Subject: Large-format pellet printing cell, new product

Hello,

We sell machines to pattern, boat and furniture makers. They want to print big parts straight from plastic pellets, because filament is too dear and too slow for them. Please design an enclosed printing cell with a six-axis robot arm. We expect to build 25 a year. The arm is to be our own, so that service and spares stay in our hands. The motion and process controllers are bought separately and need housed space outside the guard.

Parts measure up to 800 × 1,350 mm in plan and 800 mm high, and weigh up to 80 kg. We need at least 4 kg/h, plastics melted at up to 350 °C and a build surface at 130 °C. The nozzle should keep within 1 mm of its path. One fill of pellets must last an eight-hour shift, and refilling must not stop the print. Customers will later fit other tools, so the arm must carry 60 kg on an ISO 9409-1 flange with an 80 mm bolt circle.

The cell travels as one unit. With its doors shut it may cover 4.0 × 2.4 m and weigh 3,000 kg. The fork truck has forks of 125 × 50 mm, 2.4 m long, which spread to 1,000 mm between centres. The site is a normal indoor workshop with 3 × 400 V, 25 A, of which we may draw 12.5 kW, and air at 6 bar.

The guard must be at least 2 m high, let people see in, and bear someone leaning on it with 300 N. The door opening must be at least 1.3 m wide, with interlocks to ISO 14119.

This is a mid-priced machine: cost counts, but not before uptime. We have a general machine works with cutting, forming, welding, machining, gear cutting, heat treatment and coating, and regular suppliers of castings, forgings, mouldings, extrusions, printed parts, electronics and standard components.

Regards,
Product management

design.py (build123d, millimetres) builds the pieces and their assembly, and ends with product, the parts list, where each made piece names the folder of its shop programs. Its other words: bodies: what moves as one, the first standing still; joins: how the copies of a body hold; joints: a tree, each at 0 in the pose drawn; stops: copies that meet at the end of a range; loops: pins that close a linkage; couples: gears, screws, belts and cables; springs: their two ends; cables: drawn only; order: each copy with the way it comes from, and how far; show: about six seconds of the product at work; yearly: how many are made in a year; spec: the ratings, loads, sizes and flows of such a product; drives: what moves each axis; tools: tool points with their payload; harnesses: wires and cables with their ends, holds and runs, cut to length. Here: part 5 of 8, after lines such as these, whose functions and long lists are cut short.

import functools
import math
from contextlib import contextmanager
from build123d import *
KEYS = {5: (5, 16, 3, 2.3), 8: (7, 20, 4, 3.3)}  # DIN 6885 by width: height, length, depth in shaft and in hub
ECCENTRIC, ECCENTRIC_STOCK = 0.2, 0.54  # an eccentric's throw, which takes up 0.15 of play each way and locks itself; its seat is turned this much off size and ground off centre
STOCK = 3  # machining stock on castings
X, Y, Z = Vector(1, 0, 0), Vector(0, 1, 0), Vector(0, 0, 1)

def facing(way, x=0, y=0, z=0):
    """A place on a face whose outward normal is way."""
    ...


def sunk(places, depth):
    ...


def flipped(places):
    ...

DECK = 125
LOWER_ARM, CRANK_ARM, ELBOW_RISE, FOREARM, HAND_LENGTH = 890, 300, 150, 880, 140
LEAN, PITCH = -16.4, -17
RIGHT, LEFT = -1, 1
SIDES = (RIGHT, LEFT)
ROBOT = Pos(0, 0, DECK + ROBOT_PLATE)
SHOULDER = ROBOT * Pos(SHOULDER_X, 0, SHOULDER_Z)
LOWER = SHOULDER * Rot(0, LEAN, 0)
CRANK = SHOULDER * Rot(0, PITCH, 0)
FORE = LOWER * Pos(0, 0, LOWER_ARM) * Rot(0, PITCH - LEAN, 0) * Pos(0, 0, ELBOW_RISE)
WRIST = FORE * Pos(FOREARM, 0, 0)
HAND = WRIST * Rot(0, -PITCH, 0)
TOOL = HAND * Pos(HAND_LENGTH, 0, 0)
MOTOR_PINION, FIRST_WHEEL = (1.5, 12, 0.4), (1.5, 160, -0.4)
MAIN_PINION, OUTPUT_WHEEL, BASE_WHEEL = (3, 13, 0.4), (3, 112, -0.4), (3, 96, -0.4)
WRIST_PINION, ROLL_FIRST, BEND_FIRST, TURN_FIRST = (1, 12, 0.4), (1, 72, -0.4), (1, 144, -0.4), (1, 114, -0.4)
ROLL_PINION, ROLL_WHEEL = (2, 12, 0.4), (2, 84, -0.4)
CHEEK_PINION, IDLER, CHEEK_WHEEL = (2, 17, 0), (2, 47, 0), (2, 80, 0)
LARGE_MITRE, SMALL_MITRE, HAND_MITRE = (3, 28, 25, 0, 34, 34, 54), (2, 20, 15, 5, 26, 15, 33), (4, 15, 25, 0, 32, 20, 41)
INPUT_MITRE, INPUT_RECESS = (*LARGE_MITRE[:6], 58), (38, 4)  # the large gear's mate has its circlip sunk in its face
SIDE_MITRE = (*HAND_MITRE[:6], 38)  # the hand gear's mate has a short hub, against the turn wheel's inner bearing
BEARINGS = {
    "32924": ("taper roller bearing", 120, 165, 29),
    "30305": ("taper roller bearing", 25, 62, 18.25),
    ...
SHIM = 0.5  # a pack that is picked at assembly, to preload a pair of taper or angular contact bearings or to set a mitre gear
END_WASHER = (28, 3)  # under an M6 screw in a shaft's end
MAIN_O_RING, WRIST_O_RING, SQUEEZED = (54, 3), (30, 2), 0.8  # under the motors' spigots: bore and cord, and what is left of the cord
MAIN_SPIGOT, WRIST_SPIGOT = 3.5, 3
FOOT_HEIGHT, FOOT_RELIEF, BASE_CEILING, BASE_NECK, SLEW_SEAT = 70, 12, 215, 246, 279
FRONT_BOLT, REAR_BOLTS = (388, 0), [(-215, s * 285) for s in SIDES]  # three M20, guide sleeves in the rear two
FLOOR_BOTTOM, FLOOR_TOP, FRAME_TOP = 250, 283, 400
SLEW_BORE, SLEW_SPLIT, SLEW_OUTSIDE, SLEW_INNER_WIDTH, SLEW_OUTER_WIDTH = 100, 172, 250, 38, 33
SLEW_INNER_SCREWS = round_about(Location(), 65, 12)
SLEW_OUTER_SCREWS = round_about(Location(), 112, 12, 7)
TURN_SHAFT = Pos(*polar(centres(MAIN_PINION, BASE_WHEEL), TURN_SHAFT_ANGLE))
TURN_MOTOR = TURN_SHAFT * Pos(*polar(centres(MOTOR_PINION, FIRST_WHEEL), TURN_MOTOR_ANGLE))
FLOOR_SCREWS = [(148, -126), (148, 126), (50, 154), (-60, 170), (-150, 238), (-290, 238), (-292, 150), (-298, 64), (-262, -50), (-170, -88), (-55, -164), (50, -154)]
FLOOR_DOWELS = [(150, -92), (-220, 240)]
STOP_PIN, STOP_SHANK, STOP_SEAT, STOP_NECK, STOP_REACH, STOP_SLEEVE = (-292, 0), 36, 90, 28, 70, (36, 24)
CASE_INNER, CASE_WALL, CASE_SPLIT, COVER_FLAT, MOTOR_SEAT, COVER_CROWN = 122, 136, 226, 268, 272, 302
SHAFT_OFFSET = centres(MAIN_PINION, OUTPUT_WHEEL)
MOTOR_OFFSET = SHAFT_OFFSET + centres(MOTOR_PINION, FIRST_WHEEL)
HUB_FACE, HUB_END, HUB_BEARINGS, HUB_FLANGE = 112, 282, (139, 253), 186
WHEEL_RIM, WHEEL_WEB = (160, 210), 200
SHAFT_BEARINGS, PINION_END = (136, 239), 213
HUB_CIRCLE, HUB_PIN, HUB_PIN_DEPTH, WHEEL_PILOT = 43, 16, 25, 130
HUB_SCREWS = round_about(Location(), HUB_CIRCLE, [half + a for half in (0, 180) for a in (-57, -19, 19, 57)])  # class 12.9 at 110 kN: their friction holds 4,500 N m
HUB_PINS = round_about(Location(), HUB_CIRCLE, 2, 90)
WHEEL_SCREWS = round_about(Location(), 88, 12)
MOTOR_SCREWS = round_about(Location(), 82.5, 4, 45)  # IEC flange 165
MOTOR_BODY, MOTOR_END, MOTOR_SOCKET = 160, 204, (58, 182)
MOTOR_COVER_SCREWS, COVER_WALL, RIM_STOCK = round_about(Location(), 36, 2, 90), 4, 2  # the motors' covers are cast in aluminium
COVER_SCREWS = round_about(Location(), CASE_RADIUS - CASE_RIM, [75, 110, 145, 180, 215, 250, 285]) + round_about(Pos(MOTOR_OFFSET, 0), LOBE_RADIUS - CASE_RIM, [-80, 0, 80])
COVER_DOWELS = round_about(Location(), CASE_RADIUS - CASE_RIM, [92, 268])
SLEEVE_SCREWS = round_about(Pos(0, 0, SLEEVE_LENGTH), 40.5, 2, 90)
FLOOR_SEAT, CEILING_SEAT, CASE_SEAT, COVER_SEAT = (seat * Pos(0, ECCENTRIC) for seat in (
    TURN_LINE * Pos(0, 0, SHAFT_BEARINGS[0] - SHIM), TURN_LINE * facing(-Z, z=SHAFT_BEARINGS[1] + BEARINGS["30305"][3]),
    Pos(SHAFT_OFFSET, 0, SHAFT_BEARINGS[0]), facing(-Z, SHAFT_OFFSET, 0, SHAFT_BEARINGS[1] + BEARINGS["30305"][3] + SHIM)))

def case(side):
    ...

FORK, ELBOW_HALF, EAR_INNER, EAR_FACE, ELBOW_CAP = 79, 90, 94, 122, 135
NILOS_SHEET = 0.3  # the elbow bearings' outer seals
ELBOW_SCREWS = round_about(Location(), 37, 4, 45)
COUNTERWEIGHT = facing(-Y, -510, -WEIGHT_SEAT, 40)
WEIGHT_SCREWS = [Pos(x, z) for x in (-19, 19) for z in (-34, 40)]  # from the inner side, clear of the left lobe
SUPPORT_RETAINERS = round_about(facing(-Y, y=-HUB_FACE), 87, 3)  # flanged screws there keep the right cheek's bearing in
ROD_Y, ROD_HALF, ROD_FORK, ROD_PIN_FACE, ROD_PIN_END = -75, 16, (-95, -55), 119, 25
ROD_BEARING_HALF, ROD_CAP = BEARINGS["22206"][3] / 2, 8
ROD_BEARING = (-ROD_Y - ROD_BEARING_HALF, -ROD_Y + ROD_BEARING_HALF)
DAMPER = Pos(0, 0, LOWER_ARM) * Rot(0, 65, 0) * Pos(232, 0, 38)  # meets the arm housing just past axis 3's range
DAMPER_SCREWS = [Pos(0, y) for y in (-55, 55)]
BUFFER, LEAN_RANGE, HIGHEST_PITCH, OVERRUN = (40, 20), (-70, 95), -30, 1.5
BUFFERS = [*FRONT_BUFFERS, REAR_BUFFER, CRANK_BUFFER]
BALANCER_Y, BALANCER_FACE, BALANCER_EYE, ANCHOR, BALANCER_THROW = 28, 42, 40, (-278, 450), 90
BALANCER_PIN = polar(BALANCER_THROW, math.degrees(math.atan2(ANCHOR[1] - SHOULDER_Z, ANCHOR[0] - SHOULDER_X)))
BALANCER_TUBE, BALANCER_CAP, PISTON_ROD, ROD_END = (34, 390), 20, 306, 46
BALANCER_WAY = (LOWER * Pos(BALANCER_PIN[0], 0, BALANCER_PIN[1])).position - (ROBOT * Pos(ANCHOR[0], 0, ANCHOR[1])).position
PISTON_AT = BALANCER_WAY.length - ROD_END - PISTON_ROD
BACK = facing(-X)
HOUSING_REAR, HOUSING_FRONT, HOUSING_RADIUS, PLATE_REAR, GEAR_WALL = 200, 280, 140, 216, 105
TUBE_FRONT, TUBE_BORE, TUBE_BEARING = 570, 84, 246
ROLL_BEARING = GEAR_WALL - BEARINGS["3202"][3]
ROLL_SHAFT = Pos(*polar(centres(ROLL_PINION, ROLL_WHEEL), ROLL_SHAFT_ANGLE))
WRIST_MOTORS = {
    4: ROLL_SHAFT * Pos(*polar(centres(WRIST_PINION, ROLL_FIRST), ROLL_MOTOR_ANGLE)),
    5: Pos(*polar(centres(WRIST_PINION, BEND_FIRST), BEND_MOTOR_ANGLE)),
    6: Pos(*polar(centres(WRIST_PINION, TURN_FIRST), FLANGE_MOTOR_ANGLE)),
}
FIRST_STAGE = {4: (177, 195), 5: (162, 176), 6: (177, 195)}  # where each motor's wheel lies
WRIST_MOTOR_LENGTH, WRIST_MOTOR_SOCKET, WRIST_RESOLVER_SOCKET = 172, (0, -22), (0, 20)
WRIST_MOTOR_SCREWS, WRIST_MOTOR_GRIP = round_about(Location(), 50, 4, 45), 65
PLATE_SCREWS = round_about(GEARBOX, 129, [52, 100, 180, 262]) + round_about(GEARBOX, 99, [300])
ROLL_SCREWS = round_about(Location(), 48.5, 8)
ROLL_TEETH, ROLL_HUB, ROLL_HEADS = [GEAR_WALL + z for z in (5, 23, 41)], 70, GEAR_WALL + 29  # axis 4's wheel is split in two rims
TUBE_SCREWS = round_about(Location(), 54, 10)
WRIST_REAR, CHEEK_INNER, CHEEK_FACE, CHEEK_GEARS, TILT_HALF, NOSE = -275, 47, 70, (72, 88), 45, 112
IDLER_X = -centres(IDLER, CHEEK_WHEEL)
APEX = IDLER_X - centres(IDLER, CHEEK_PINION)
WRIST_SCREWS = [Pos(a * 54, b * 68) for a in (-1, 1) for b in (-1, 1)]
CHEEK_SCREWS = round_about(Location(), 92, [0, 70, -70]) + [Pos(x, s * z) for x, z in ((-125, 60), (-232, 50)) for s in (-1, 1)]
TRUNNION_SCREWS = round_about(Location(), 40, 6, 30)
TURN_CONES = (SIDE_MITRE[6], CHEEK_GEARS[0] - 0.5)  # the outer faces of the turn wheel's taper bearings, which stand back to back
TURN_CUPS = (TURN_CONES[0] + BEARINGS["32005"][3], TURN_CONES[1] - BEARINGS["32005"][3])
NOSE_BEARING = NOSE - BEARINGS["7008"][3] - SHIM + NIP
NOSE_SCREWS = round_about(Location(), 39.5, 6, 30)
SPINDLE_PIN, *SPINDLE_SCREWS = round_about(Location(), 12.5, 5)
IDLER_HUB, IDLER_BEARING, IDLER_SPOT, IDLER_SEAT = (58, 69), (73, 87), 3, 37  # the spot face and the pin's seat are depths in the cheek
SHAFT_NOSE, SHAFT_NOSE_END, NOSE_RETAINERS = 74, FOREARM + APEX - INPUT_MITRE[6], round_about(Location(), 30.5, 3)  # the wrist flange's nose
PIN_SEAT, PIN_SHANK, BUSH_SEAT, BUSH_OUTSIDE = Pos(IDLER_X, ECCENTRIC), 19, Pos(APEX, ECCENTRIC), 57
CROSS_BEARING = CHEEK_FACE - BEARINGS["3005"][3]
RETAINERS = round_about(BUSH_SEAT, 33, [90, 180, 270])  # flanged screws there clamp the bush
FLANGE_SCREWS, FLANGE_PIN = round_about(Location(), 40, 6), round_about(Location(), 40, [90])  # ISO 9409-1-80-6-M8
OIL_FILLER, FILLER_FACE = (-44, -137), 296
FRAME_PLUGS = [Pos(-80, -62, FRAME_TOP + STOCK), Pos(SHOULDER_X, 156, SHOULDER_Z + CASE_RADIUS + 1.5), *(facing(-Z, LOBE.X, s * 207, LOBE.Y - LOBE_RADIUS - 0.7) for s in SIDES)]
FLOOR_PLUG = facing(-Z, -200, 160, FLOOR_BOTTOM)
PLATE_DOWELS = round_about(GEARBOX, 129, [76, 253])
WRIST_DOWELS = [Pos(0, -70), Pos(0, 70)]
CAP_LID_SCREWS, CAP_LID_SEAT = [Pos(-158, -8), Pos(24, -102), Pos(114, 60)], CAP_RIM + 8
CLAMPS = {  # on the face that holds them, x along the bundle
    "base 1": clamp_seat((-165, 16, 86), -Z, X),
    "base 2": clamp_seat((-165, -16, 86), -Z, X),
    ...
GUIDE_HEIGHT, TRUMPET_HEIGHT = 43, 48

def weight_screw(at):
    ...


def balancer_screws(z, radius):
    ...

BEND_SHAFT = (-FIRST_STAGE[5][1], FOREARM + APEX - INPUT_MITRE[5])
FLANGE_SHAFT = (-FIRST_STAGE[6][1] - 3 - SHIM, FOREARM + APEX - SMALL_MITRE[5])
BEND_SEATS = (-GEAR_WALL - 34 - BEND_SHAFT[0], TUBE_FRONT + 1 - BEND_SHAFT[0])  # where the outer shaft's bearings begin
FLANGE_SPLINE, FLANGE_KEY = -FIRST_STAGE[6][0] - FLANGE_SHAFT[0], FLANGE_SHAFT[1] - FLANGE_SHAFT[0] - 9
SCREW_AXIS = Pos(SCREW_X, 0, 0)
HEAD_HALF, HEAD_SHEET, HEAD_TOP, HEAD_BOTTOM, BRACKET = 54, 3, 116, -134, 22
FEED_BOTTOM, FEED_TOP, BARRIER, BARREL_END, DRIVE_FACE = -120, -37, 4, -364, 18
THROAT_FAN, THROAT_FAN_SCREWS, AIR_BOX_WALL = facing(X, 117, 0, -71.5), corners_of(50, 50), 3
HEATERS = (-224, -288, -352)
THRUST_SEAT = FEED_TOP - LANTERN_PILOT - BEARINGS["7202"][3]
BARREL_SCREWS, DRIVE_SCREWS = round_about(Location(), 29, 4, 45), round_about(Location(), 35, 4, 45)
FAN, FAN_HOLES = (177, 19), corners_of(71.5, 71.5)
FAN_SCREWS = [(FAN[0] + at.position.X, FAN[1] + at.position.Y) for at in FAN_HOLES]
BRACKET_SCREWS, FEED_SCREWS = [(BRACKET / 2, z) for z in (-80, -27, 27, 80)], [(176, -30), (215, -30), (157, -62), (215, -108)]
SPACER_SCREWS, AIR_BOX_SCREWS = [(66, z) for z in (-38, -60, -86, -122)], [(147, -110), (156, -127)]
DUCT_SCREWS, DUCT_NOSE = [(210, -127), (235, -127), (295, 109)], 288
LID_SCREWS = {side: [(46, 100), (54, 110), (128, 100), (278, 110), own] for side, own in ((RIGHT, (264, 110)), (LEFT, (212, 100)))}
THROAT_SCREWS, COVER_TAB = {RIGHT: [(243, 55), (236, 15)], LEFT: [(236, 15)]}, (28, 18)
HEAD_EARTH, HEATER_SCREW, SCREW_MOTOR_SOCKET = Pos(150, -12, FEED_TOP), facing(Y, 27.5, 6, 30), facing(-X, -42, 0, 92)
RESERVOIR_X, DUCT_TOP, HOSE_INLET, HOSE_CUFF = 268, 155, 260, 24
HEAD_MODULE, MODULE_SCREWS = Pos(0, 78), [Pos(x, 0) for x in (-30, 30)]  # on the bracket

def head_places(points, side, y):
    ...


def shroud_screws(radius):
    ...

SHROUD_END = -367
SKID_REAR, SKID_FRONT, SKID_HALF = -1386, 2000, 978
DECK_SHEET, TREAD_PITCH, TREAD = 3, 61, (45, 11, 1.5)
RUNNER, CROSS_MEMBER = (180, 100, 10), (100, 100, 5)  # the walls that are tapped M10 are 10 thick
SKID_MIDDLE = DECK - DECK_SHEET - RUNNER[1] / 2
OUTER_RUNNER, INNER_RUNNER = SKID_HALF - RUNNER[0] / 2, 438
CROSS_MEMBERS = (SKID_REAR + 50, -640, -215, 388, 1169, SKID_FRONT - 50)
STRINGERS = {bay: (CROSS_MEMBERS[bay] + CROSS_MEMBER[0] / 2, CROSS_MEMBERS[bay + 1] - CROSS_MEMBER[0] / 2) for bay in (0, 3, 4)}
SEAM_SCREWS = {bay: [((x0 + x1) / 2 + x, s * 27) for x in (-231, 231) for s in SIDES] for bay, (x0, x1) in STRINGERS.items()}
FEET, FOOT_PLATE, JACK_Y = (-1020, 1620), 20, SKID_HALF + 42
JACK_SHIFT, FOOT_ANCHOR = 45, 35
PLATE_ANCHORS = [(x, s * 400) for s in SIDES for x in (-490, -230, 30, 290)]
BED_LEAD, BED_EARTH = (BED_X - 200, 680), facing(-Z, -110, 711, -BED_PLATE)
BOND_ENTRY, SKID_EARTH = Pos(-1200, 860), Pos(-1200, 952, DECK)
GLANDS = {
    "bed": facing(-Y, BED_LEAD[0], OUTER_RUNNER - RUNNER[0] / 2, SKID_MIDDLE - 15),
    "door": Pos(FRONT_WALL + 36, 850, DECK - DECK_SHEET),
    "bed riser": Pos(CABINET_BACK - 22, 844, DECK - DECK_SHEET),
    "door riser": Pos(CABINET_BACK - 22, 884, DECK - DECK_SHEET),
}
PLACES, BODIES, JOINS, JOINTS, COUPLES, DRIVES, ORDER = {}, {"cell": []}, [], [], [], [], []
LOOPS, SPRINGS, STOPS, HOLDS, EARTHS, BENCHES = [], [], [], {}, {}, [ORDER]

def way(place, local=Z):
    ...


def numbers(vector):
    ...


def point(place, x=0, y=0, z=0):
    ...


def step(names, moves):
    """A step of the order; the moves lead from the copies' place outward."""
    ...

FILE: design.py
def copy_of(piece, body, place):
    PLACES.setdefault(piece, []).append(place)
    BODIES.setdefault(body, []).append(f"{piece}-{len(PLACES[piece])}")
    return BODIES[body][-1]


def put(piece, body, place, moves=(), **joins):
    """Fits one copy; a number for moves is a travel along its own z."""
    name = copy_of(piece, body, place)
    step([name], way(place) * moves if isinstance(moves, (int, float)) else moves)
    for kind, others in joins.items():
        JOINS.extend([name, other, kind] for other in ([others] if isinstance(others, str) else others))
    return name


def screws(size, body, places, kind="Cap screw", clear=3, aside=None):
    """Drives screws in; those that point the same way share a step. In the arm and the head they are set with thread lock, which also seals those that reach the oil."""
    travel, steps = float(size.split("x")[1]) + clear, {}
    for place in places:
        steps.setdefault(tuple(numbers(way(place))), []).append(copy_of(f"{kind} {size}", body, place))
    for direction, names in steps.items():
        step(names, [Vector(direction) * travel, *([aside] if aside else [])])
    return names


def rivet_nuts(size, body, places, into):
    for place in places:
        put(f"Rivet nut M{size}", body, place, 15, crimp=into)


def fit_o_ring(size, body, seat, spigot_height):
    put("O-ring %gx%g" % size, body, seat * Pos(0, 0, -spigot_height - SQUEEZED * size[1] / 2), 20)


def dowels(body, places, into, depth=10, pilot=None):
    """A pilot or a round dowel locates, and a diamond pin clocks."""
    for place in sunk(places, depth):
        x, y, _ = point(place.inverse() * (pilot or places[0]))
        put("Diamond pin" if x or y else "Dowel 8x20", body, place * Rot(0, 0, math.degrees(math.atan2(y, x))), 25, press=into)


def bearing(number, place, inner_body, outer_body, travel=60, seat=None, shaft=None, reverse=False):
    """Inner rings are tight on their shafts, and are pressed on first; a shaft that must enter a ring already in place is chilled in dry ice, which takes 0.11 % off it, and slides in."""
    if reverse:
        place, travel = place * facing(-Z, z=BEARINGS[number][3]), -travel
    inner, outer = copy_of(f"Bearing {number} inner ring", inner_body, place), copy_of(f"Bearing {number} outer ring", outer_body, place)
    step([inner, outer], way(place) * travel)
    JOINS.extend([a, b, "press"] for a, b in ((outer, seat), (inner, shaft)) if b)
    return inner, outer


def key(width, d, body, place, z, shaft):
    return put(f"Key {width}", body, place * facing(X, d / 2 - KEYS[width][2], 0, z), 10, press=shaft)


def end_screw(body, place, aside=None):
    put("End washer", body, place, [way(place) * 5, aside] if aside else 35)
    screws("M6x12", body, sunk([place], -END_WASHER[1]), "Flange screw", 35)


@contextmanager
def built_aside(name, moves):
    BENCHES.append([])
    yield
    steps = BENCHES.pop()
    BENCHES[-1].append({"group": name, "steps": steps})
    step([f"@{name}"], moves)


def hinge(name, on, moves, place, axis=Z, **more):
    JOINTS.append({"name": name, "type": "hinge", "on": on, "moves": moves, "at": numbers(place.position), "axis": numbers(way(place, axis)), **more})


def slide(name, on, place, axis, throw, holds_by, **more):
    JOINTS.append({"name": name, "type": "slide", "on": on, "moves": name, "at": numbers(place.position), "axis": numbers(way(place, axis)), "range": [0, throw], "holds_by": holds_by, **more})


def geared(body, on, place, drive, ratio, between):
    hinge(body, on, body, place)
    COUPLES.append({"follows": body, "drive": drive, "ratio": ratio, "between": between})


def splined(body, on, shaft, place, d):
    """A wheel that is fast on a shaft of the next link."""
    hinge(body, on, body, place)
    LOOPS.append({"between": [body, shaft], "at": numbers((place * Pos(d / 2, 0)).position), "axis": numbers(way(place))})


def others_still(axis):
    return {f"axis {k}": 0 for k in range(1, 7) if k != axis}


def meshed(gear, mate, mate_place, place):
    """The place turned about its z so that the gear's teeth fall into its mate's gaps."""
    toward = (mate_place.inverse() * place).position
    angle = math.degrees(math.atan2(toward.Y, toward.X))
    return mate_place * Pos(toward) * Rot(0, 0, angle + 180 + (180 + angle * mate[1]) / gear[1])


def fit_sleeve(seat, travel=30):
    sleeve = put("Eccentric sleeve", "frame", seat, travel)
    screws("M5x8", "frame", [seat * at for at in SLEEVE_SCREWS], "Flange screw")
    return sleeve


def pinion_unit(axis, place):
    """The intermediate shaft of a main axis."""
    body = f"axis {axis} pinion"
    with built_aside(f"axis {axis} intermediate gear", way(place) * (-140 if axis == 1 else 140)):
        shaft = put("Pinion shaft", body, place)
        key(8, 30, body, place, (PINION_END + SHAFT_BEARINGS[1]) / 2, shaft)
        wheel = put("First wheel", body, place, 60, press=shaft)
        _, cup = bearing("30305", place * Pos(0, 0, SHAFT_BEARINGS[1]), body, "frame", shaft=shaft, reverse=True)
    return shaft, wheel, cup


def main_motor(axis, seat, shaft_place, wheel, speed, final):
    body, spin = f"axis {axis} rotor", meshed(MOTOR_PINION, FIRST_WHEEL, shaft_place, seat)
    fit_o_ring(MAIN_O_RING, "frame", seat, MAIN_SPIGOT)
    motor, rotor_copy = copy_of("Main motor", "frame", seat), copy_of("Main rotor", body, spin)
    step([motor, rotor_copy], way(seat) * 90)
    screws("M10x30", "frame", sunk([seat * at for at in MOTOR_SCREWS], -14))
    put("Motor cover", "frame", seat, 70)
    screws("M5x12", "frame", sunk([seat * at for at in MOTOR_COVER_SCREWS], -MOTOR_END - 3), "Button screw")
    geared(body, "frame", spin, f"axis {axis} pinion", -FIRST_WHEEL[1] / MOTOR_PINION[1], [rotor_copy, wheel])
    drive(axis, motor, rotor_copy, MAIN_TORQUE, FIRST_WHEEL[1] / MOTOR_PINION[1] * final[1] / MAIN_PINION[1], speed)


def drive(axis, motor, rotor_copy, torque, ratio, speed):
    """Axis 6's motor turns with axes 4 and 5; "with" takes one of them"""
    rated, peak = (round(t * ratio * EFFICIENCY, -1) for t in torque)
    DRIVES.append({"joint": f"axis {axis}", "by": [motor, rotor_copy], "rated": rated, "peak": peak, "speed": speed, "brake": True, **({"with": f"axis {axis - 1}"} if axis in (3, 5, 6) else {})})


MAIN_TORQUE, WRIST_TORQUE, FLANGE_TORQUE, EFFICIENCY = (22, 48), (6, 12), (2.6, 5.2), 0.94  # N m at the motors, rated and as limited by their drives


def fit_skid():
    lengthwise = lambda y: facing(X, SKID_REAR, y, SKID_MIDDLE)
    lines = (-OUTER_RUNNER, -INNER_RUNNER, INNER_RUNNER, OUTER_RUNNER)
    drilled = {CROSS_MEMBERS[1]: "Guard cross member", CROSS_MEMBERS[-1]: "Door cross member"}
    tube = put("Right runner", "cell", lengthwise(lines[0]))
    for start, end, piece in zip(lines, lines[1:], ("Right fork tube", "Left fork tube", "Left runner")):
        kinds = [drilled.get(x, "Long cross member") if start == -INNER_RUNNER else "Short cross member" for x in CROSS_MEMBERS]
        members = [put(kind, "cell", facing(Y, x, start + RUNNER[0] / 2, SKID_MIDDLE), Z * 150, weld=tube) for kind, x in zip(kinds, CROSS_MEMBERS)]
        tube = put(piece, "cell", lengthwise(end), Y * 100, weld=members)
        for bay in STRINGERS if start == -INNER_RUNNER else ():
            put("Front stringer" if bay else "Rear stringer", "cell", facing(X, STRINGERS[bay][0], 0, SKID_MIDDLE), Z * 150, weld=members[bay:bay + 2])
    for s, side in zip(SIDES, ("Right runner-1", "Left runner-1")):
        for end, x in zip((-1, 1), FEET):
            middle = Location(Plane((x, s * JACK_Y, SKID_MIDDLE - (RUNNER[1] + FOOT_PLATE) / 2), x_dir=X * end, z_dir=Z * (end * s)))
            put("Skid foot", "cell", middle * Pos(0, 0, -FOOT_PLATE / 2), Y * (150 * s), weld=side)
    jacks = [Pos(x - end * JACK_SHIFT, s * JACK_Y) for s in SIDES for end, x in zip((-1, 1), FEET)]
    screws("M20x80", "cell", sunk(jacks, -80))  # they level the skid, which is then shimmed and anchored through the feet's holes
    for name, place in GLANDS.items():
        HOLDS[name] = {"by": put("Gland", "cell", place, 20), "at": point(place, z=10), "along": numbers(way(place))}
    for piece in ("Right deck", "Left deck"):
        put(piece, "cell", Pos(0, 0, DECK - DECK_SHEET), 50)
    screws("M6x12", "cell", [Pos(*at, DECK) for bay in SEAM_SCREWS.values() for at in bay], "Flange screw")
    put("Grommet 30x24x3", "cell", Pos(*BED_LEAD, DECK), 20, snap="Left deck-1")
    EARTHS["skid"] = screws("M5x12", "cell", sunk([SKID_EARTH], -1), "Button screw")[0]
    put("Robot plate", "cell", Pos(0, 0, DECK), 50)
    screws("M10x40", "cell", [ROBOT * Pos(*at, -12) for at in PLATE_ANCHORS])
    for at in REAR_BOLTS:
        put("Guide sleeve", "cell", ROBOT * Pos(*at), 30)


def fit_axis_1():
    """Here and in the other gear cases, screwed faces that hold oil or grease are joined with anaerobic flange sealant"""
    frame = put("Turning frame", "frame", ROBOT)
    anchor = ROBOT * facing(-Y, ANCHOR[0], BALANCER_FACE, ANCHOR[1])
    put("Balancer pin", "frame", anchor, 60, press=frame)
    end_screw("frame", anchor * facing(-Z, z=-BALANCER_EYE))
    for at in sunk(FRAME_PLUGS, 0.5):
        put("Flush plug", "frame", ROBOT * at, 20)
    for at in BUFFERS:
        put("Buffer", "frame", ROBOT * at, 20)
    put("Seal 80x100x10", "frame", ROBOT * facing(-Z, z=FRAME_TOP - 2), -30, press=frame)
    shaft_place = meshed(MAIN_PINION, BASE_WHEEL, ROBOT, ROBOT * TURN_SHAFT * Pos(0, 0, FRAME_TOP - MOTOR_SEAT))
    sleeve = fit_sleeve(ROBOT * CEILING_SEAT, 130)
    shaft, first, upper = pinion_unit(1, shaft_place)
    JOINS.append([upper, sleeve, "press"])
    wheel = put("Base wheel", "cell", ROBOT, -140)
    _, lower = bearing("30305", shaft_place * Pos(0, 0, SHAFT_BEARINGS[0]), "axis 1 pinion", "frame", -30, shaft=shaft)
    dowels("frame", [ROBOT * facing(-Z, *at, FLOOR_TOP) for at in FLOOR_DOWELS], frame, 11)
    with built_aside("gearbox floor", Z * -80):
        floor = put("Gearbox floor", "frame", ROBOT)
        put("Flush plug", "frame", ROBOT * FLOOR_PLUG, 20)
        sleeve = fit_sleeve(ROBOT * FLOOR_SEAT)
        put("Shim 52x62", "frame", ROBOT * FLOOR_SEAT * Pos(0, -ECCENTRIC), 30)
        put("Seal 160x190x15", "frame", ROBOT * Pos(0, 0, FLOOR_TOP - 24), 40, press=floor)
        seat = ROBOT * Pos(0, 0, SLEW_SEAT)
        step([copy_of("Slew inner ring", "cell", seat), copy_of("Slew outer ring", "frame", seat)], Z * 50)
        screws("M10x35", "frame", sunk([seat * at for at in SLEW_OUTER_SCREWS], 10.5 - SLEW_OUTER_WIDTH))
    JOINS.append([lower, sleeve, "press"])
    screws("M10x40", "frame", [ROBOT * facing(-Z, *at, FLOOR_BOTTOM + 11) for at in FLOOR_SCREWS])
    stop = ROBOT * facing(-Z, *STOP_PIN, FLOOR_TOP)
    put("Stop sleeve", "frame", stop * Pos(0, 0, STOP_REACH - STOP_SLEEVE[1] - 3), 30, glue=put("Stop pin", "frame", stop, 130))
    screws("M8x45", "frame", [ROBOT * Pos(*STOP_PIN, FRAME_TOP + STOCK)])
    with built_aside("base", Z * -80):
        put("Seal sleeve", "cell", ROBOT, 60, glue=put("Base", "cell", ROBOT))
    screws("M12x120", "cell", flipped(sunk([ROBOT * at for at in SLEW_INNER_SCREWS], -BASE_CEILING)))
    hinge("axis 1", "cell", "frame", seat, range=[-165, 165])
    geared("axis 1 pinion", "frame", shaft_place * Pos(0, 0, PINION_END), "axis 1", BASE_WHEEL[1] / MAIN_PINION[1], [shaft, wheel])
    return frame, shaft_place, first


def fit_balancer():
    anchor = (ROBOT * Pos(ANCHOR[0], BALANCER_Y, ANCHOR[1])).position
    line = Location(Plane(anchor, x_dir=Y, z_dir=BALANCER_WAY))
    along = lambda z: line * Pos(0, 0, z)
    rear, guide = BALANCER_TUBE[0], BALANCER_TUBE[1] - BALANCER_CAP
    with built_aside("balancer", [Y * -29, Vector(-40, 0, 80), X * -600]):
        put("Piston rod", "balancer rod", along(PISTON_AT))
        put("Piston", "balancer rod", along(PISTON_AT) * Rot(180, 0, 0), 30)
        screws("M12x30", "balancer rod", flipped([along(PISTON_AT - 7)]))
        spring = put("Balancer spring", "balancer", along(PISTON_AT), 320)
        put("Balancer guide", "balancer", along(guide), 100)
        put("Balancer tube", "balancer", along(rear), -380)
        put("Balancer foot", "balancer", along(rear), -40)
        screws("M8x16", "balancer", [line * at for z in (rear, guide) for at in balancer_screws(z + BALANCER_CAP / 2, 45)], "Button screw")
        put("Thin nut M16", "balancer", along(rear) * Rot(180, 0, 90), 20)
        put("Thin nut M16", "balancer rod", along(PISTON_AT + PISTON_ROD) * Rot(0, 0, 90), 20)
        put("Rod end", "balancer", line * Rot(0, 0, 90), -50)
        put("Rod end", "balancer rod", along(BALANCER_WAY.length) * Rot(180, 0, 90), -40)
    pin = LOWER * facing(-Y, BALANCER_PIN[0], BALANCER_FACE, BALANCER_PIN[1])
    put("Circlip 16", "frame", PLACES["Balancer pin"][0] * Pos(0, 0, 25.05), 20, snap="Balancer pin-1")
    put("Circlip 16", "lower arm", pin * Pos(0, 0, 25.05), 20, snap="Balancer pin-2")
    hinge("balancer pivot", "frame", "balancer", line, X)
    JOINTS.append({"name": "balancer stroke", "type": "slide", "on": "balancer", "moves": "balancer rod", "at": numbers(along(guide).position), "axis": numbers(way(line))})
    LOOPS.append({"between": ["balancer rod", "lower arm"], "at": numbers(along(BALANCER_WAY.length).position), "axis": [0, 1, 0]})
    SPRINGS.append({"copy": spring, "from": ["balancer rod", numbers(along(PISTON_AT).position)], "to": ["balancer", numbers(along(guide).position)]})


ROD = Location(Plane((CRANK * Pos(-CRANK_ARM, ROD_Y, 0)).position, x_dir=way(LOWER), z_dir=Y))


def fit_gear_case(axis, side, frame, body, joint):
    place = ROBOT * case(side)
    spin = (LOWER if side == LEFT else CRANK) * facing(Y * side)
    shaft_place = meshed(MAIN_PINION, OUTPUT_WHEEL, spin, place * Pos(SHAFT_OFFSET, 0))
    put("Seal 115x150x12", "frame", place * Pos(0, 0, HUB_BEARINGS[0] - 13), 120, press=frame)
    small, _ = bearing("30305", shaft_place * Pos(0, 0, SHAFT_BEARINGS[0]), f"axis {axis} pinion", "frame", 110, seat=fit_sleeve(place * CASE_SEAT, 110))
    length, driven = (50, "Lower arm-1") if side == LEFT else (85, ["Crank journal-1", "Parallel arm-1"])
    pins = [put(f"Spring pin 16x{length}", body, spin * at * Pos(0, 0, HUB_FACE + HUB_PIN_DEPTH - length), 190, press=driven) for at in HUB_PINS]
    with built_aside(f"axis {axis} hub", way(spin) * 140):
        hub = put("Output hub", body, spin)
        _, cup = bearing("32924", place * Pos(0, 0, HUB_BEARINGS[0]), body, "frame", -70, shaft=hub)
    JOINS.extend([[cup, frame, "press"], *([hub, pin, "press"] for pin in pins)])
    screws("M16x180" if side == LEFT else "M16x220", body, sunk([spin * at for at in HUB_SCREWS], 17 - HUB_END))
    wheel = put("Output wheel", body, spin, 140, press=hub)
    screws("M12x30", body, sunk([spin * at for at in WHEEL_SCREWS], -WHEEL_WEB))
    shaft, first, shaft_ring = pinion_unit(axis, shaft_place)
    JOINS.append([shaft, small, "press"])
    _, hub_ring = bearing("32924", place * Pos(0, 0, HUB_BEARINGS[1]), body, "frame", shaft=hub, reverse=True)
    dowels("frame", sunk([place * at for at in COVER_DOWELS], -CASE_SPLIT), frame)
    put("Shim 152x165", "frame", place * Pos(0, 0, HUB_END), 20)
    put("Shim 52x62", "frame", shaft_place * Pos(0, 0, SHAFT_BEARINGS[1] + 18.25), 20)
    with built_aside(f"axis {axis} gear cover", way(place) * 90):
        cover = put("Left gear cover" if side == LEFT else "Right gear cover", "frame", place)
        sleeve = fit_sleeve(place * COVER_SEAT)
    JOINS.extend([[cover, hub_ring, "press"], [sleeve, shaft_ring, "press"]])
    screws("M8x50", "frame", sunk([place * at for at in COVER_SCREWS], 8 - COVER_FLAT))
    geared(f"axis {axis} pinion", "frame", shaft_place * Pos(0, 0, PINION_END), joint, -side * OUTPUT_WHEEL[1] / MAIN_PINION[1], [shaft, wheel])
    main_motor(axis, place * Pos(MOTOR_OFFSET, 0, MOTOR_SEAT) * Rot(0, 0, 90 * side), shaft_place, first, 120, OUTPUT_WHEEL)

def fit_shoulder(frame):
    with built_aside("lower arm", Z * 450):
        arm = put("Lower arm", "lower arm", LOWER)
        eye = LOWER * facing(-Y, BALANCER_PIN[0], BALANCER_FACE, BALANCER_PIN[1])
        put("Balancer pin", "lower arm", eye, [Y * -45, way(LOWER, X) * -80], press=arm)
        end_screw("lower arm", eye * facing(-Z, z=-BALANCER_EYE))
        with built_aside("crank journal", Y * -60):
            journal = put("Crank journal", "crank", CRANK * facing(-Y))
            _, support = bearing("61924", LOWER * facing(-Y, y=22 - HUB_FACE), "crank", "lower arm", shaft=journal)
        JOINS.append([support, arm, "press"])
        screws("M5x8", "lower arm", [LOWER * at for at in SUPPORT_RETAINERS], "Flange screw")
        for s in SIDES:
            put("Sealing cap", "lower arm", LOWER * facing(Y * s, 0, s * (ELBOW_HALF - 33), LOWER_ARM), 50, press=arm)
        elbow = [bearing("32208", LOWER * facing(Y * s, 0, s * (ELBOW_HALF - 24.75), LOWER_ARM), "upper arm", "lower arm", seat=arm)[0] for s in SIDES]
        for s in SIDES:
            put("Nilos ring", "upper arm", LOWER * facing(Y * s, 0, s * ELBOW_HALF, LOWER_ARM), 20)
            put("Shim 40x50", "upper arm", LOWER * facing(Y * s, 0, s * (ELBOW_HALF + NILOS_SHEET), LOWER_ARM), 20)
        fit_clamp("lower arm", 19, "lower arm", LOWER, [way(LOWER, X) * 60, way(LOWER) * -690])
        put("Damper", "lower arm", LOWER * DAMPER, 30)
        screws("M6x20", "lower arm", sunk([LOWER * DAMPER * at for at in DAMPER_SCREWS], -9.5), "Button screw")
    hinge("axis 2", "frame", "lower arm", SHOULDER, Y, range=[lean - LEAN for lean in LEAN_RANGE], after={"axis 3": 55 + LEAN - PITCH})
    fit_balancer()
    with built_aside("parallel arm and tie rod", [Y * 6.5, Vector(-120, 0, 20), Y * -6.5, X * -380]):
        rod = put("Tie rod", "tie rod", ROD)
        eyes = [bearing("22206", ROD * Pos(x, 0, -ROD_BEARING_HALF), body, "tie rod", seat=rod)[0] for x, body in ((0, "crank"), (LOWER_ARM, "upper arm"))]
        put("Rod eye spacer", "crank", CRANK * facing(-Y, -CRANK_ARM), -30)
        with built_aside("parallel arm", way(CRANK) * -200):
            crank = put("Parallel arm", "crank", CRANK)
            put("Counterweight", "crank", CRANK * COUNTERWEIGHT, 30)
            screws("M12x50", "crank", [CRANK * weight_screw(at) for at in WEIGHT_SCREWS], "Countersunk screw")
        pin = put("Lower rod pin", "crank", CRANK * facing(-Y, -CRANK_ARM), 120, press=[crank, eyes[0]])
        put("Circlip 30", "crank", CRANK * facing(-Y, -CRANK_ARM, 2.55 - ROD_PIN_END), -20, snap=pin)
    hinge("crank", "frame", "crank", SHOULDER, Y)
    hinge("tie rod", "crank", "tie rod", ROD)
    fit_gear_case(2, LEFT, frame, "lower arm", "axis 2")
    fit_gear_case(3, RIGHT, frame, "crank", "crank")
    put("Oil plug", "frame", ROBOT * case(RIGHT) * Pos(*OIL_FILLER, FILLER_FACE), 30)
    return elbow, eyes[1]


def fit_idler(body, place, cheek):
    put("Idler spacer", "forearm", place, 30)
    with built_aside(body, way(place) * 30):
        idler = put("Idler", body, place)
        inner, _ = bearing("NUP204", place * Pos(0, 0, IDLER_BEARING[0]), "forearm", body, -30, seat=idler)
        put("Bore circlip 47", body, place * Pos(0, 0, IDLER_BEARING[0] - 1.8), -10, snap=idler)
    put("Idler pin", "forearm", cheek * Pos(IDLER_X, 0), 60, press=inner)
    screws("M8x60", "forearm", sunk([cheek * PIN_SEAT], 7 - IDLER_BEARING[1]))
    return idler


def fit_wrist():
    """Both cheeks hold a pinion, an idler and a wheel: the right one bends the hand, the left one turns the flange. A shim behind each mitre gear sets its mesh."""
    housing = put("Wrist housing", "forearm", WRIST)
    nose = HAND * facing(X)
    tilt = put("Tilt body", "hand", HAND, way(HAND, X) * 220)
    crosses = {}
    for s, name, mitre, mitre_piece in ((RIGHT, "bend", LARGE_MITRE, "Large mitre gear"), (LEFT, "turn", SMALL_MITRE, "Small mitre gear")):
        cheek, spin = WRIST * facing(Y * s), HAND * facing(Y * s)
        put("Seal 100x120x8", "forearm", cheek * Pos(0, 0, CHEEK_FACE - 21), 40, press=housing)
        put("Shim 120x125", "forearm", cheek * Pos(0, 0, CHEEK_FACE - 13 - SHIM), 30)
        hand_bearing = functools.partial(bearing, "71820", cheek * Pos(0, 0, CHEEK_FACE - 13), "hand", "forearm", -60)
        if s == RIGHT:
            with built_aside("bend wheel", way(spin) * 60):
                wheel = put("Bend wheel", "hand", spin)
                _, outer = hand_bearing(shaft=wheel)
            screws("M8x45", "hand", sunk([spin * at for at in TRUNNION_SCREWS], 9 - CHEEK_GEARS[1]))
        else:
            with built_aside("left trunnion", way(spin) * 80):
                trunnion = put("Trunnion", "hand", spin)
                _, outer = hand_bearing(shaft=trunnion)
                with built_aside("turn wheel", way(spin) * 70):
                    wheel = put("Turn wheel", "turn wheel", spin)
                    _, ring = bearing("32005", spin * Pos(0, 0, TURN_CUPS[1]), "turn wheel", "hand", -70, shaft=wheel)
                JOINS.append([ring, trunnion, "press"])
                bearing("32005", spin * Pos(0, 0, TURN_CONES[0]), "turn wheel", "hand", -40, seat=trunnion, shaft=wheel, reverse=True)
                put("Shim 25x32", "turn wheel", spin * Pos(0, 0, SIDE_MITRE[6] - SHIM), -40)
                side_mitre = put("Side mitre gear", "side mitre", spin, -40)
                put("Shim 20x28", "turn wheel", spin * Pos(0, 0, SIDE_MITRE[5] - SHIM), -10)
                put("Circlip 20", "turn wheel", spin * Pos(0, 0, SIDE_MITRE[5] - SHIM - 1.25), -10, snap=wheel)
            screws("M8x25", "hand", sunk([spin * at for at in TRUNNION_SCREWS], 11 - CHEEK_FACE))
        JOINS.append([outer, housing, "press"])
        idler_place = meshed(IDLER, CHEEK_WHEEL, spin, cheek * Pos(IDLER_X, 0))
        cross_place = meshed(CHEEK_PINION, IDLER, idler_place, cheek * Pos(APEX, 0))
        with built_aside(f"{name} cross shaft", way(cheek) * 80):
            cross = put(f"{name.title()} cross shaft", f"{name} cross shaft", cross_place)
            _, outer = bearing("3005", cross_place * Pos(0, 0, CROSS_BEARING), f"{name} cross shaft", "forearm", -70, shaft=cross)
            put("Eccentric bush", "forearm", cheek * BUSH_SEAT, 50, press=outer)
            put("Shim 15x22" if mitre[3] else "Shim 25x32", f"{name} cross shaft", cross_place * Pos(0, 0, mitre[6] - SHIM), -50)
            if mitre[3]:
                put("Circlip 25", f"{name} cross shaft", cross_place * Pos(0, 0, CROSS_BEARING - 1.25), -50, snap=cross)
                key(mitre[3], mitre[2], f"{name} cross shaft", cross_place, sum(mitre[5:]) / 2, cross)
        screws("M5x8", "forearm", sunk([cheek * at for at in RETAINERS], -CHEEK_FACE), "Flange screw", 20)
        from_behind = [way(cheek) * (mitre[5] - mitre[6] - 1), way(WRIST, X) * -180]
        gear = put(mitre_piece, f"{name} cross shaft", cross_place, from_behind, press=cross)
        if not mitre[3]:
            end_screw(f"{name} cross shaft", cross_place * facing(-Z, z=mitre[5]), from_behind[1])
        idler = fit_idler(f"{name} idler", idler_place, cheek)
        put("Right wrist cover" if s == RIGHT else "Left wrist cover", "forearm", cheek, 40)
        screws("M5x25", "forearm", sunk([cheek * at for at in CHEEK_SCREWS], -CHEEK_FACE - 16))
        crosses[name] = (s, wheel, idler, idler_place, cross, cross_place, gear)
    spindle_place = mitred(HAND_MITRE, HAND * facing(Y), nose)
    with built_aside("spindle", way(nose) * 120):
        spindle = put("Spindle", "flange", spindle_place)
        _, outer = bearing("7008", nose * Pos(0, 0, NOSE_BEARING), "flange", "hand", shaft=spindle)
        put("Shim 25x32", "flange", spindle_place * Pos(0, 0, HAND_MITRE[6] - SHIM), -40)
        nose_mitre = put("Hand mitre gear", "flange", spindle_place, -40, press=spindle)
        end_screw("flange", spindle_place * facing(-Z, z=HAND_MITRE[5]))
    JOINS.append([outer, tilt, "press"])
    put("Shim 60x68", "hand", nose * Pos(0, 0, NOSE - SHIM), 20)
    put("Shim 40x50", "flange", nose * Pos(0, 0, NOSE - SHIM), 20)
    cap = put("Nose cap", "hand", nose, 30)
    screws("M4x12", "hand", sunk([nose * at for at in NOSE_SCREWS], -NOSE - 5))
    put("Seal 50x65x8", "hand", nose * facing(-Z, z=NOSE + 10), -20, press=cap)
    dowels("flange", [nose * SPINDLE_PIN * Pos(0, 0, NOSE + 3)], spindle)
    put("Tool flange", "flange", nose, 30)
    screws("M8x25", "flange", sunk([nose * at for at in SPINDLE_SCREWS], 14 - HAND_LENGTH))
    hinge("axis 5", "forearm", "hand", WRIST, Y, range=[-120 + PITCH, 120 + PITCH], after=others_still(5))
    hinge("axis 6", "hand", "flange", TOOL, X, range=[-400, 400], after=others_still(6))
    hub = HAND * facing(Y, y=sum(SIDE_MITRE[5:]) / 2)
    geared("side mitre", "hand", hub, "axis 6", -1, [side_mitre, nose_mitre])
    splined("turn wheel", "forearm", "side mitre", hub, SIDE_MITRE[2])
    for name, (s, wheel, idler, idler_place, cross, cross_place, _) in crosses.items():
        level = Pos(0, 0, CHEEK_GEARS[0])
        geared(f"{name} idler", "forearm", idler_place * level, "axis 5" if s == RIGHT else "turn wheel", -s * CHEEK_WHEEL[1] / IDLER[1], [idler, wheel])
        geared(f"{name} cross shaft", "forearm", cross_place * level, f"{name} idler", -IDLER[1] / CHEEK_PINION[1], [cross, idler])
    return {name: cross[-1] for name, cross in crosses.items()}


def mitred(mitre, mate_place, place):
    """The place turned about its z so that its mitre gear meshes with the one square to it."""
    def azimuth(at, other):
        local = way(at.inverse() * other)
        return math.degrees(math.atan2(local.Y, local.X))

    return place * Rot(0, 0, azimuth(place, mate_place) + azimuth(mate_place, place) + 180 / mitre[1])


def wrist_shaft_place(side, mitre):
    """Where a long wrist shaft's mitre gear sits: at the apex, turned as the train in that cheek sets it."""
    cheek = WRIST * facing(Y * side)
    idler = meshed(IDLER, CHEEK_WHEEL, HAND * facing(Y * side), cheek * Pos(IDLER_X, 0))
    return mitred(mitre, meshed(CHEEK_PINION, IDLER, idler, cheek * Pos(APEX, 0)), WRIST * facing(-X, APEX))


def fit_upper_arm():
    """Its gear housing and the wrist are packed with semi-fluid grease; the three main gear cases run in oil"""
    back, ahead = FORE * BACK, FORE * facing(X)
    housing = put("Arm housing", "upper arm", FORE)
    with built_aside("forearm tube", way(ahead) * 420):
        tube = put("Forearm tube", "forearm", ahead)
        seal = put("Seal 130x160x12", "upper arm", ahead * facing(-Z, z=HOUSING_FRONT), 420)
        put("Shim 110x122", "forearm", ahead * Pos(0, 0, TUBE_BEARING + 20), -420)
        _, front = bearing("71922", ahead * Pos(0, 0, TUBE_BEARING), "forearm", "upper arm", -420, shaft=tube)
    JOINS.extend([fitted, housing, "press"] for fitted in (front, seal))
    put("Dust seal", "forearm", ahead * Pos(0, 0, HOUSING_FRONT), 300, press=tube)
    bearing("71922", back * Pos(0, 0, GEAR_WALL - 20), "forearm", "upper arm", 140, seat=housing, shaft=tube)
    hinge("axis 3", "lower arm", "upper arm", FORE * Pos(0, 0, -ELBOW_RISE), Y, range=[-60 + LEAN - PITCH, 65 + LEAN - PITCH], after={"axis 2": HIGHEST_PITCH + 60 - LEAN})
    hinge("axis 4", "upper arm", "forearm", FORE, X, range=[-200, 200], after=others_still(4))
    roll_place = meshed(ROLL_PINION, ROLL_WHEEL, back, back * ROLL_SHAFT)
    small, _ = bearing("3202", roll_place * Pos(0, 0, ROLL_BEARING), "roll pinion", "upper arm", 130, seat=housing)
    roll = put("Roll wheel", "forearm", back, 130)
    put("Roll rim", "forearm", back, 130)
    screws("M6x40", "forearm", sunk([back * at for at in ROLL_SCREWS], -ROLL_HEADS))
    flange = put("Wrist flange", "forearm", ahead, 30)
    face = FOREARM + WRIST_REAR
    screws("M8x40", "forearm", sunk([ahead * at for at in TUBE_SCREWS], 9 - face))
    dowels("forearm", sunk([ahead * at for at in WRIST_DOWELS], -face), flange)
    bend_apex, turn_apex = wrist_shaft_place(RIGHT, INPUT_MITRE), wrist_shaft_place(LEFT, SMALL_MITRE)
    bend_place, turn_place = (apex * Pos(0, 0, FOREARM + APEX) for apex in (bend_apex, turn_apex))
    outer_place, inner_place = bend_place * facing(-Z, z=-BEND_SHAFT[0]), turn_place * facing(-Z, z=-FLANGE_SHAFT[0])
    with built_aside("outer wrist shaft", way(back) * 920):
        outer = put("Outer wrist shaft", "bend shaft", outer_place)
        _, rear = bearing("6005", back * Pos(0, 0, GEAR_WALL + 22), "bend shaft", "forearm", shaft=outer)
        wheels = {5: (put("Bend first wheel", "bend first wheel", bend_place * facing(-Z), -60), bend_place, BEND_FIRST, "bend first wheel")}
        put("Rear bush", "bend shaft", outer_place, -30, press=outer)
    JOINS.append([rear, roll, "press"])
    bearing("6005", ahead * Pos(0, 0, BEND_SHAFT[0] + BEND_SEATS[1]), "bend shaft", "forearm", 100, seat=flange, shaft=outer)
    put("Thrust sleeve", "bend shaft", ahead, 90)
    bearing("3205", ahead * Pos(0, 0, SHAFT_NOSE_END - BEARINGS["3205"][3]), "bend shaft", "forearm", seat=flange, shaft=outer)
    screws("M5x8", "forearm", sunk([ahead * at for at in NOSE_RETAINERS], -SHAFT_NOSE_END), "Flange screw", 30)
    recess = INPUT_MITRE[5] + INPUT_RECESS[1]
    put("Shim 25x32", "bend shaft", bend_apex * Pos(0, 0, INPUT_MITRE[6] - SHIM), -40)
    mitres = {"bend": put("Input mitre gear", "bend shaft", bend_apex, -40, press=outer)}
    put("Shim 25x32", "bend shaft", bend_apex * Pos(0, 0, recess - SHIM), -20)
    put("Circlip 25", "bend shaft", bend_apex * Pos(0, 0, recess - SHIM - 1.25), -20, snap=outer)
    put("Shim 17x24", "bend shaft", bend_apex * Pos(0, 0, INPUT_MITRE[5] - SHIM), -20)  # under the bush's flange, it sets the small mitre gear
    put("Front bush", "bend shaft", bend_apex * Pos(0, 0, INPUT_MITRE[5] - SHIM), -30, press=outer)
    with built_aside("axis 4 intermediate gear", way(back) * 130):
        pinion = put("Roll pinion shaft", "roll pinion", roll_place)
        key(5, 17, "roll pinion", roll_place, sum(FIRST_STAGE[4]) / 2 + 0.5, pinion)
        wheels[4] = (put("Roll first wheel", "roll pinion", roll_place, 80, press=pinion), roll_place, ROLL_FIRST, "roll pinion")
        _, plate_ring = bearing("6201", roll_place * Pos(0, 0, HOUSING_REAR), "roll pinion", "upper arm", 20, shaft=pinion)
    JOINS.append([pinion, small, "press"])
    geared("roll pinion", "upper arm", roll_place * Pos(0, 0, GEAR_WALL), "axis 4", ROLL_WHEEL[1] / ROLL_PINION[1], [pinion, roll])
    with built_aside("inner wrist shaft", way(back) * 940):
        inner = put("Inner wrist shaft", "turn shaft", inner_place)
        wheels[6] = (put("Turn first wheel", "turn first wheel", turn_place, 40), turn_place, TURN_FIRST, "turn first wheel")
        put("Shim 15x22", "turn shaft", inner_place * Pos(0, 0, 3), -10)
        put("Circlip 15", "turn shaft", inner_place * Pos(0, 0, 1.85), -10, snap=inner)
    key(5, 15, "turn shaft", inner_place, FLANGE_KEY, inner)
    mitres["turn"] = put("Small mitre gear", "turn shaft", turn_apex, -40, press=inner)
    with built_aside("wrist", way(ahead) * 140):
        cross_mitres = fit_wrist()
    for at in WRIST_SCREWS:
        screws("M10x45", "forearm", [ahead * facing(-Z, z=TUBE_FRONT + 7) * at], clear=15, aside=Y * (3 * at.position.X))
    for name, apex in (("bend", bend_apex), ("turn", turn_apex)):
        geared(f"{name} shaft", "forearm", apex * Pos(0, 0, 110), f"{name} cross shaft", -1, [mitres[name], cross_mitres[name]])
    splined("bend first wheel", "upper arm", "bend shaft", outer_place * facing(-Z, z=BEND_SEATS[0] / 2), 25)
    splined("turn first wheel", "upper arm", "turn shaft", inner_place * facing(-Z, z=FLANGE_SPLINE / 2), 15)
    dowels("upper arm", sunk([back * at for at in PLATE_DOWELS], -HOUSING_REAR), housing)
    put("Motor plate", "upper arm", back, 180, press=plate_ring)
    screws("M8x20", "upper arm", sunk([back * at for at in PLATE_SCREWS], 9 - PLATE_REAR))
    cheek_ratio = CHEEK_WHEEL[1] / CHEEK_PINION[1]
    for axis, final, torque, speed in ((4, ROLL_WHEEL[1] / ROLL_PINION[1], WRIST_TORQUE, 225), (5, cheek_ratio, (4.6, 10), 250), (6, cheek_ratio, FLANGE_TORQUE, 330)):
        wheel, wheel_place, gear, joint = wheels[axis]
        seat = back * WRIST_MOTORS[axis] * Pos(0, 0, PLATE_REAR)
        spin = meshed(WRIST_PINION, gear, wheel_place, seat)
        fit_o_ring(WRIST_O_RING, "upper arm", seat, WRIST_SPIGOT)
        motor, rotor_copy = copy_of("Wrist motor", "upper arm", seat), copy_of(f"Axis {axis} rotor", f"axis {axis} rotor", spin)
        step([motor, rotor_copy], way(seat) * 200)
        screws("M6x80", "upper arm", sunk([seat * at for at in WRIST_MOTOR_SCREWS], -WRIST_MOTOR_GRIP), clear=WRIST_MOTOR_LENGTH - WRIST_MOTOR_GRIP + 3)
        geared(f"axis {axis} rotor", "upper arm", spin, joint, -gear[1] / WRIST_PINION[1], [rotor_copy, wheel])
        drive(axis, motor, rotor_copy, torque, final * gear[1] / WRIST_PINION[1], speed)


CAP = FORE * BACK * Pos(0, 0, PLATE_REAR + WRIST_MOTOR_LENGTH)


def fit_robot():
    """The axes have the bare arm's ranges; in the cell the controller's zones keep arm and extruder off the guard, the deck, the bed and the wrist"""
    frame, shaft_place, first = fit_axis_1()
    fit_base_electrics()
    for k, d in enumerate((13, 19, 10, 10, 10)):
        fit_clamp(f"frame {k + 1}", d, "frame", ROBOT)
    fit_tie("under crank", "frame", frame, ROBOT * CLAMPS["frame 3"] * Pos(95, 0))
    main_motor(1, ROBOT * TURN_MOTOR * Pos(0, 0, FRAME_TOP) * Rot(0, 0, -90), shaft_place, first, 150, BASE_WHEEL)
    elbow, rod_eye = fit_shoulder(frame)
    rod_pin = FORE * facing(-Y, -CRANK_ARM, 0, -ELBOW_RISE)
    put("Rod pin spacer", "upper arm", rod_pin, 20)
    with built_aside("upper arm", way(FORE) * 250):
        fit_upper_arm()
    for s, inner in zip(SIDES, elbow):
        place = FORE * facing(Y * s, z=-ELBOW_RISE)
        put("Elbow shaft", "upper arm", place, 80, press=inner)
        screws("M6x16", "upper arm", sunk([place * at for at in ELBOW_SCREWS], 7 - ELBOW_CAP))
    put("Upper rod pin", "upper arm", rod_pin, 80, press=["Arm housing-1", rod_eye])
    put("Rod pin cap", "upper arm", rod_pin, -20)
    screws("M12x30", "upper arm", [rod_pin * facing(-Z, z=ROD_BEARING[0] - ROD_CAP)])
    LOOPS.append({"between": ["tie rod", "upper arm"], "at": numbers((ROD * Pos(LOWER_ARM, 0)).position), "axis": [0, 1, 0]})
    fit_connection_box()
    put("Motor cap", "upper arm", CAP, 100)
    screws("M5x16", "upper arm", sunk([CAP * at for at in CAP_LID_SCREWS], -CAP_LID_SEAT), "Button screw", 20)


def fit_extruder():
    axis, mount = TOOL * SCREW_AXIS, TOOL * facing(X)
    dowels("flange", [mount * at for at in FLANGE_PIN], "Tool flange-1", pilot=mount)
    put("Wrist bracket", "flange", mount, 40)
    screws("M8x25", "flange", sunk([mount * at for at in FLANGE_SCREWS], 10 - BRACKET))
    put("Head module", "flange", mount * HEAD_MODULE * Pos(0, 0, BRACKET), 30)
    screws("M4x12", "flange", sunk([mount * HEAD_MODULE * at for at in MODULE_SCREWS], -BRACKET - 3), "Button screw")
    with built_aside("extruder", way(mount) * 80):
        feed = put("Feed block", "flange", TOOL)
        put("Thermal barrier", "flange", axis, -20)
        barrel = put("Barrel", "flange", axis, -20)
        screws("M6x25", "flange", [axis * facing(-Z, z=FEED_BOTTOM - BARRIER - 10) * at for at in BARREL_SCREWS])
        for z in HEATERS:
            put("Band heater", "flange", axis * Pos(0, 0, z), -240, clamp=barrel)
            screws("M4x12", "flange", [axis * Pos(0, 0, z) * HEATER_SCREW])
        EARTHS["head"] = screws("M5x12", "flange", sunk([TOOL * HEAD_EARTH], -1), "Button screw")[0]
        put("Nozzle", "flange", axis * Pos(0, 0, BARREL_END), -30)
        with built_aside("extruder screw", way(axis) * 330):
            auger = put("Extruder screw", "screw", axis)
            _, outer = bearing("7202", axis * Pos(0, 0, THRUST_SEAT), "screw", "flange", shaft=auger)
            key(5, 15, "screw", axis, -24, auger)
        JOINS.append([outer, feed, "press"])
        put("Coupling", "screw", axis, 40)
        put("Drive lantern", "flange", axis, 70)
        seat = axis * Pos(0, 0, DRIVE_FACE)
        with built_aside("screw drive", way(axis) * 50):
            unit = [copy_of("Screw motor", "flange", seat), copy_of("Screw motor shaft", "screw", seat)]
            step(unit, ())
            key(5, 15, "screw", seat, -19, unit[1])
        screws("M5x70", "flange", sunk([seat * at for at in DRIVE_SCREWS], -8))
        put("Feed duct", "flange", TOOL, way(TOOL, X) * 60)
        with built_aside("air box", way(TOOL, X) * -40):
            put("Air box", "flange", TOOL)
            put("Throat fan", "flange", TOOL * THROAT_FAN, -30)
            screws("M4x12", "flange", sunk([TOOL * THROAT_FAN * at for at in THROAT_FAN_SCREWS], -AIR_BOX_WALL), "Button screw", 30)
        outside = lambda points, s, y=HEAD_HALF + HEAD_SHEET: [TOOL * at for at in head_places(points, s, y)]
        for s, piece in zip(SIDES, ("Right side plate", "Left side plate")):
            with built_aside(piece.lower(), Y * (40 * s)):
                put(piece, "flange", TOOL * facing(-Y, y=s * HEAD_HALF + HEAD_SHEET * (s == LEFT)))
                put("Fan", "flange", outside([FAN], s, HEAD_HALF)[0], -20)
                screws("M4x12", "flange", outside(FAN_SCREWS, s), "Button screw")
                if s == RIGHT:
                    for place in outside(SPACER_SCREWS, s, -HEAD_HALF):
                        put("Plate spacer", "flange", place, -20)
                    screws("M5x12", "flange", outside(SPACER_SCREWS, s), "Button screw")
            screws("M5x12", "flange", outside(FEED_SCREWS + SPACER_SCREWS * (s == LEFT), s), "Button screw")
            screws("4.2x13", "flange", outside(DUCT_SCREWS + AIR_BOX_SCREWS + THROAT_SCREWS[s], s), "Tapping screw")
    screws("M5x12", "flange", [at for s in SIDES for at in outside(BRACKET_SCREWS, s)], "Button screw")
    seat = TOOL * CLAMPS["head"]
    HOLDS["head"] = {"by": put("Trumpet", "flange", seat, 20), "at": point(seat, z=TRUMPET_HEIGHT), "along": numbers(way(seat, X))}
    put("Barrel shroud", "flange", axis * Pos(0, 0, SHROUD_END), -290)
    rear_screw, front_screw = (axis * at for at in shroud_screws(40))
    screws("M4x8", "flange", [rear_screw], "Button screw", aside=way(axis) * -60)
    screws("M4x8", "flange", [front_screw], "Button screw", 45)
    put("Head cover", "flange", TOOL, 80)
    with built_aside("reservoir", Z * 40):
        reservoir = put("Reservoir", "flange", TOOL * Pos(RESERVOIR_X, 0))
        put("Level sensor", "flange", TOOL * Pos(RESERVOIR_X, 0), Y * 20, glue=reservoir)
    screws("4.2x13", "flange", [TOOL * facing(X, RESERVOIR_X + 30, 0, DUCT_TOP - 9)], "Tapping screw")
    screws("4.2x13", "flange", [at for s in SIDES for at in outside(LID_SCREWS[s], s)], "Tapping screw")
    hinge("screw", "flange", "screw", axis * Pos(0, 0, FEED_TOP))
    DRIVES.append({"joint": "screw", "by": unit, "rated": 35, "peak": 70, "speed": 600, "brake": False})
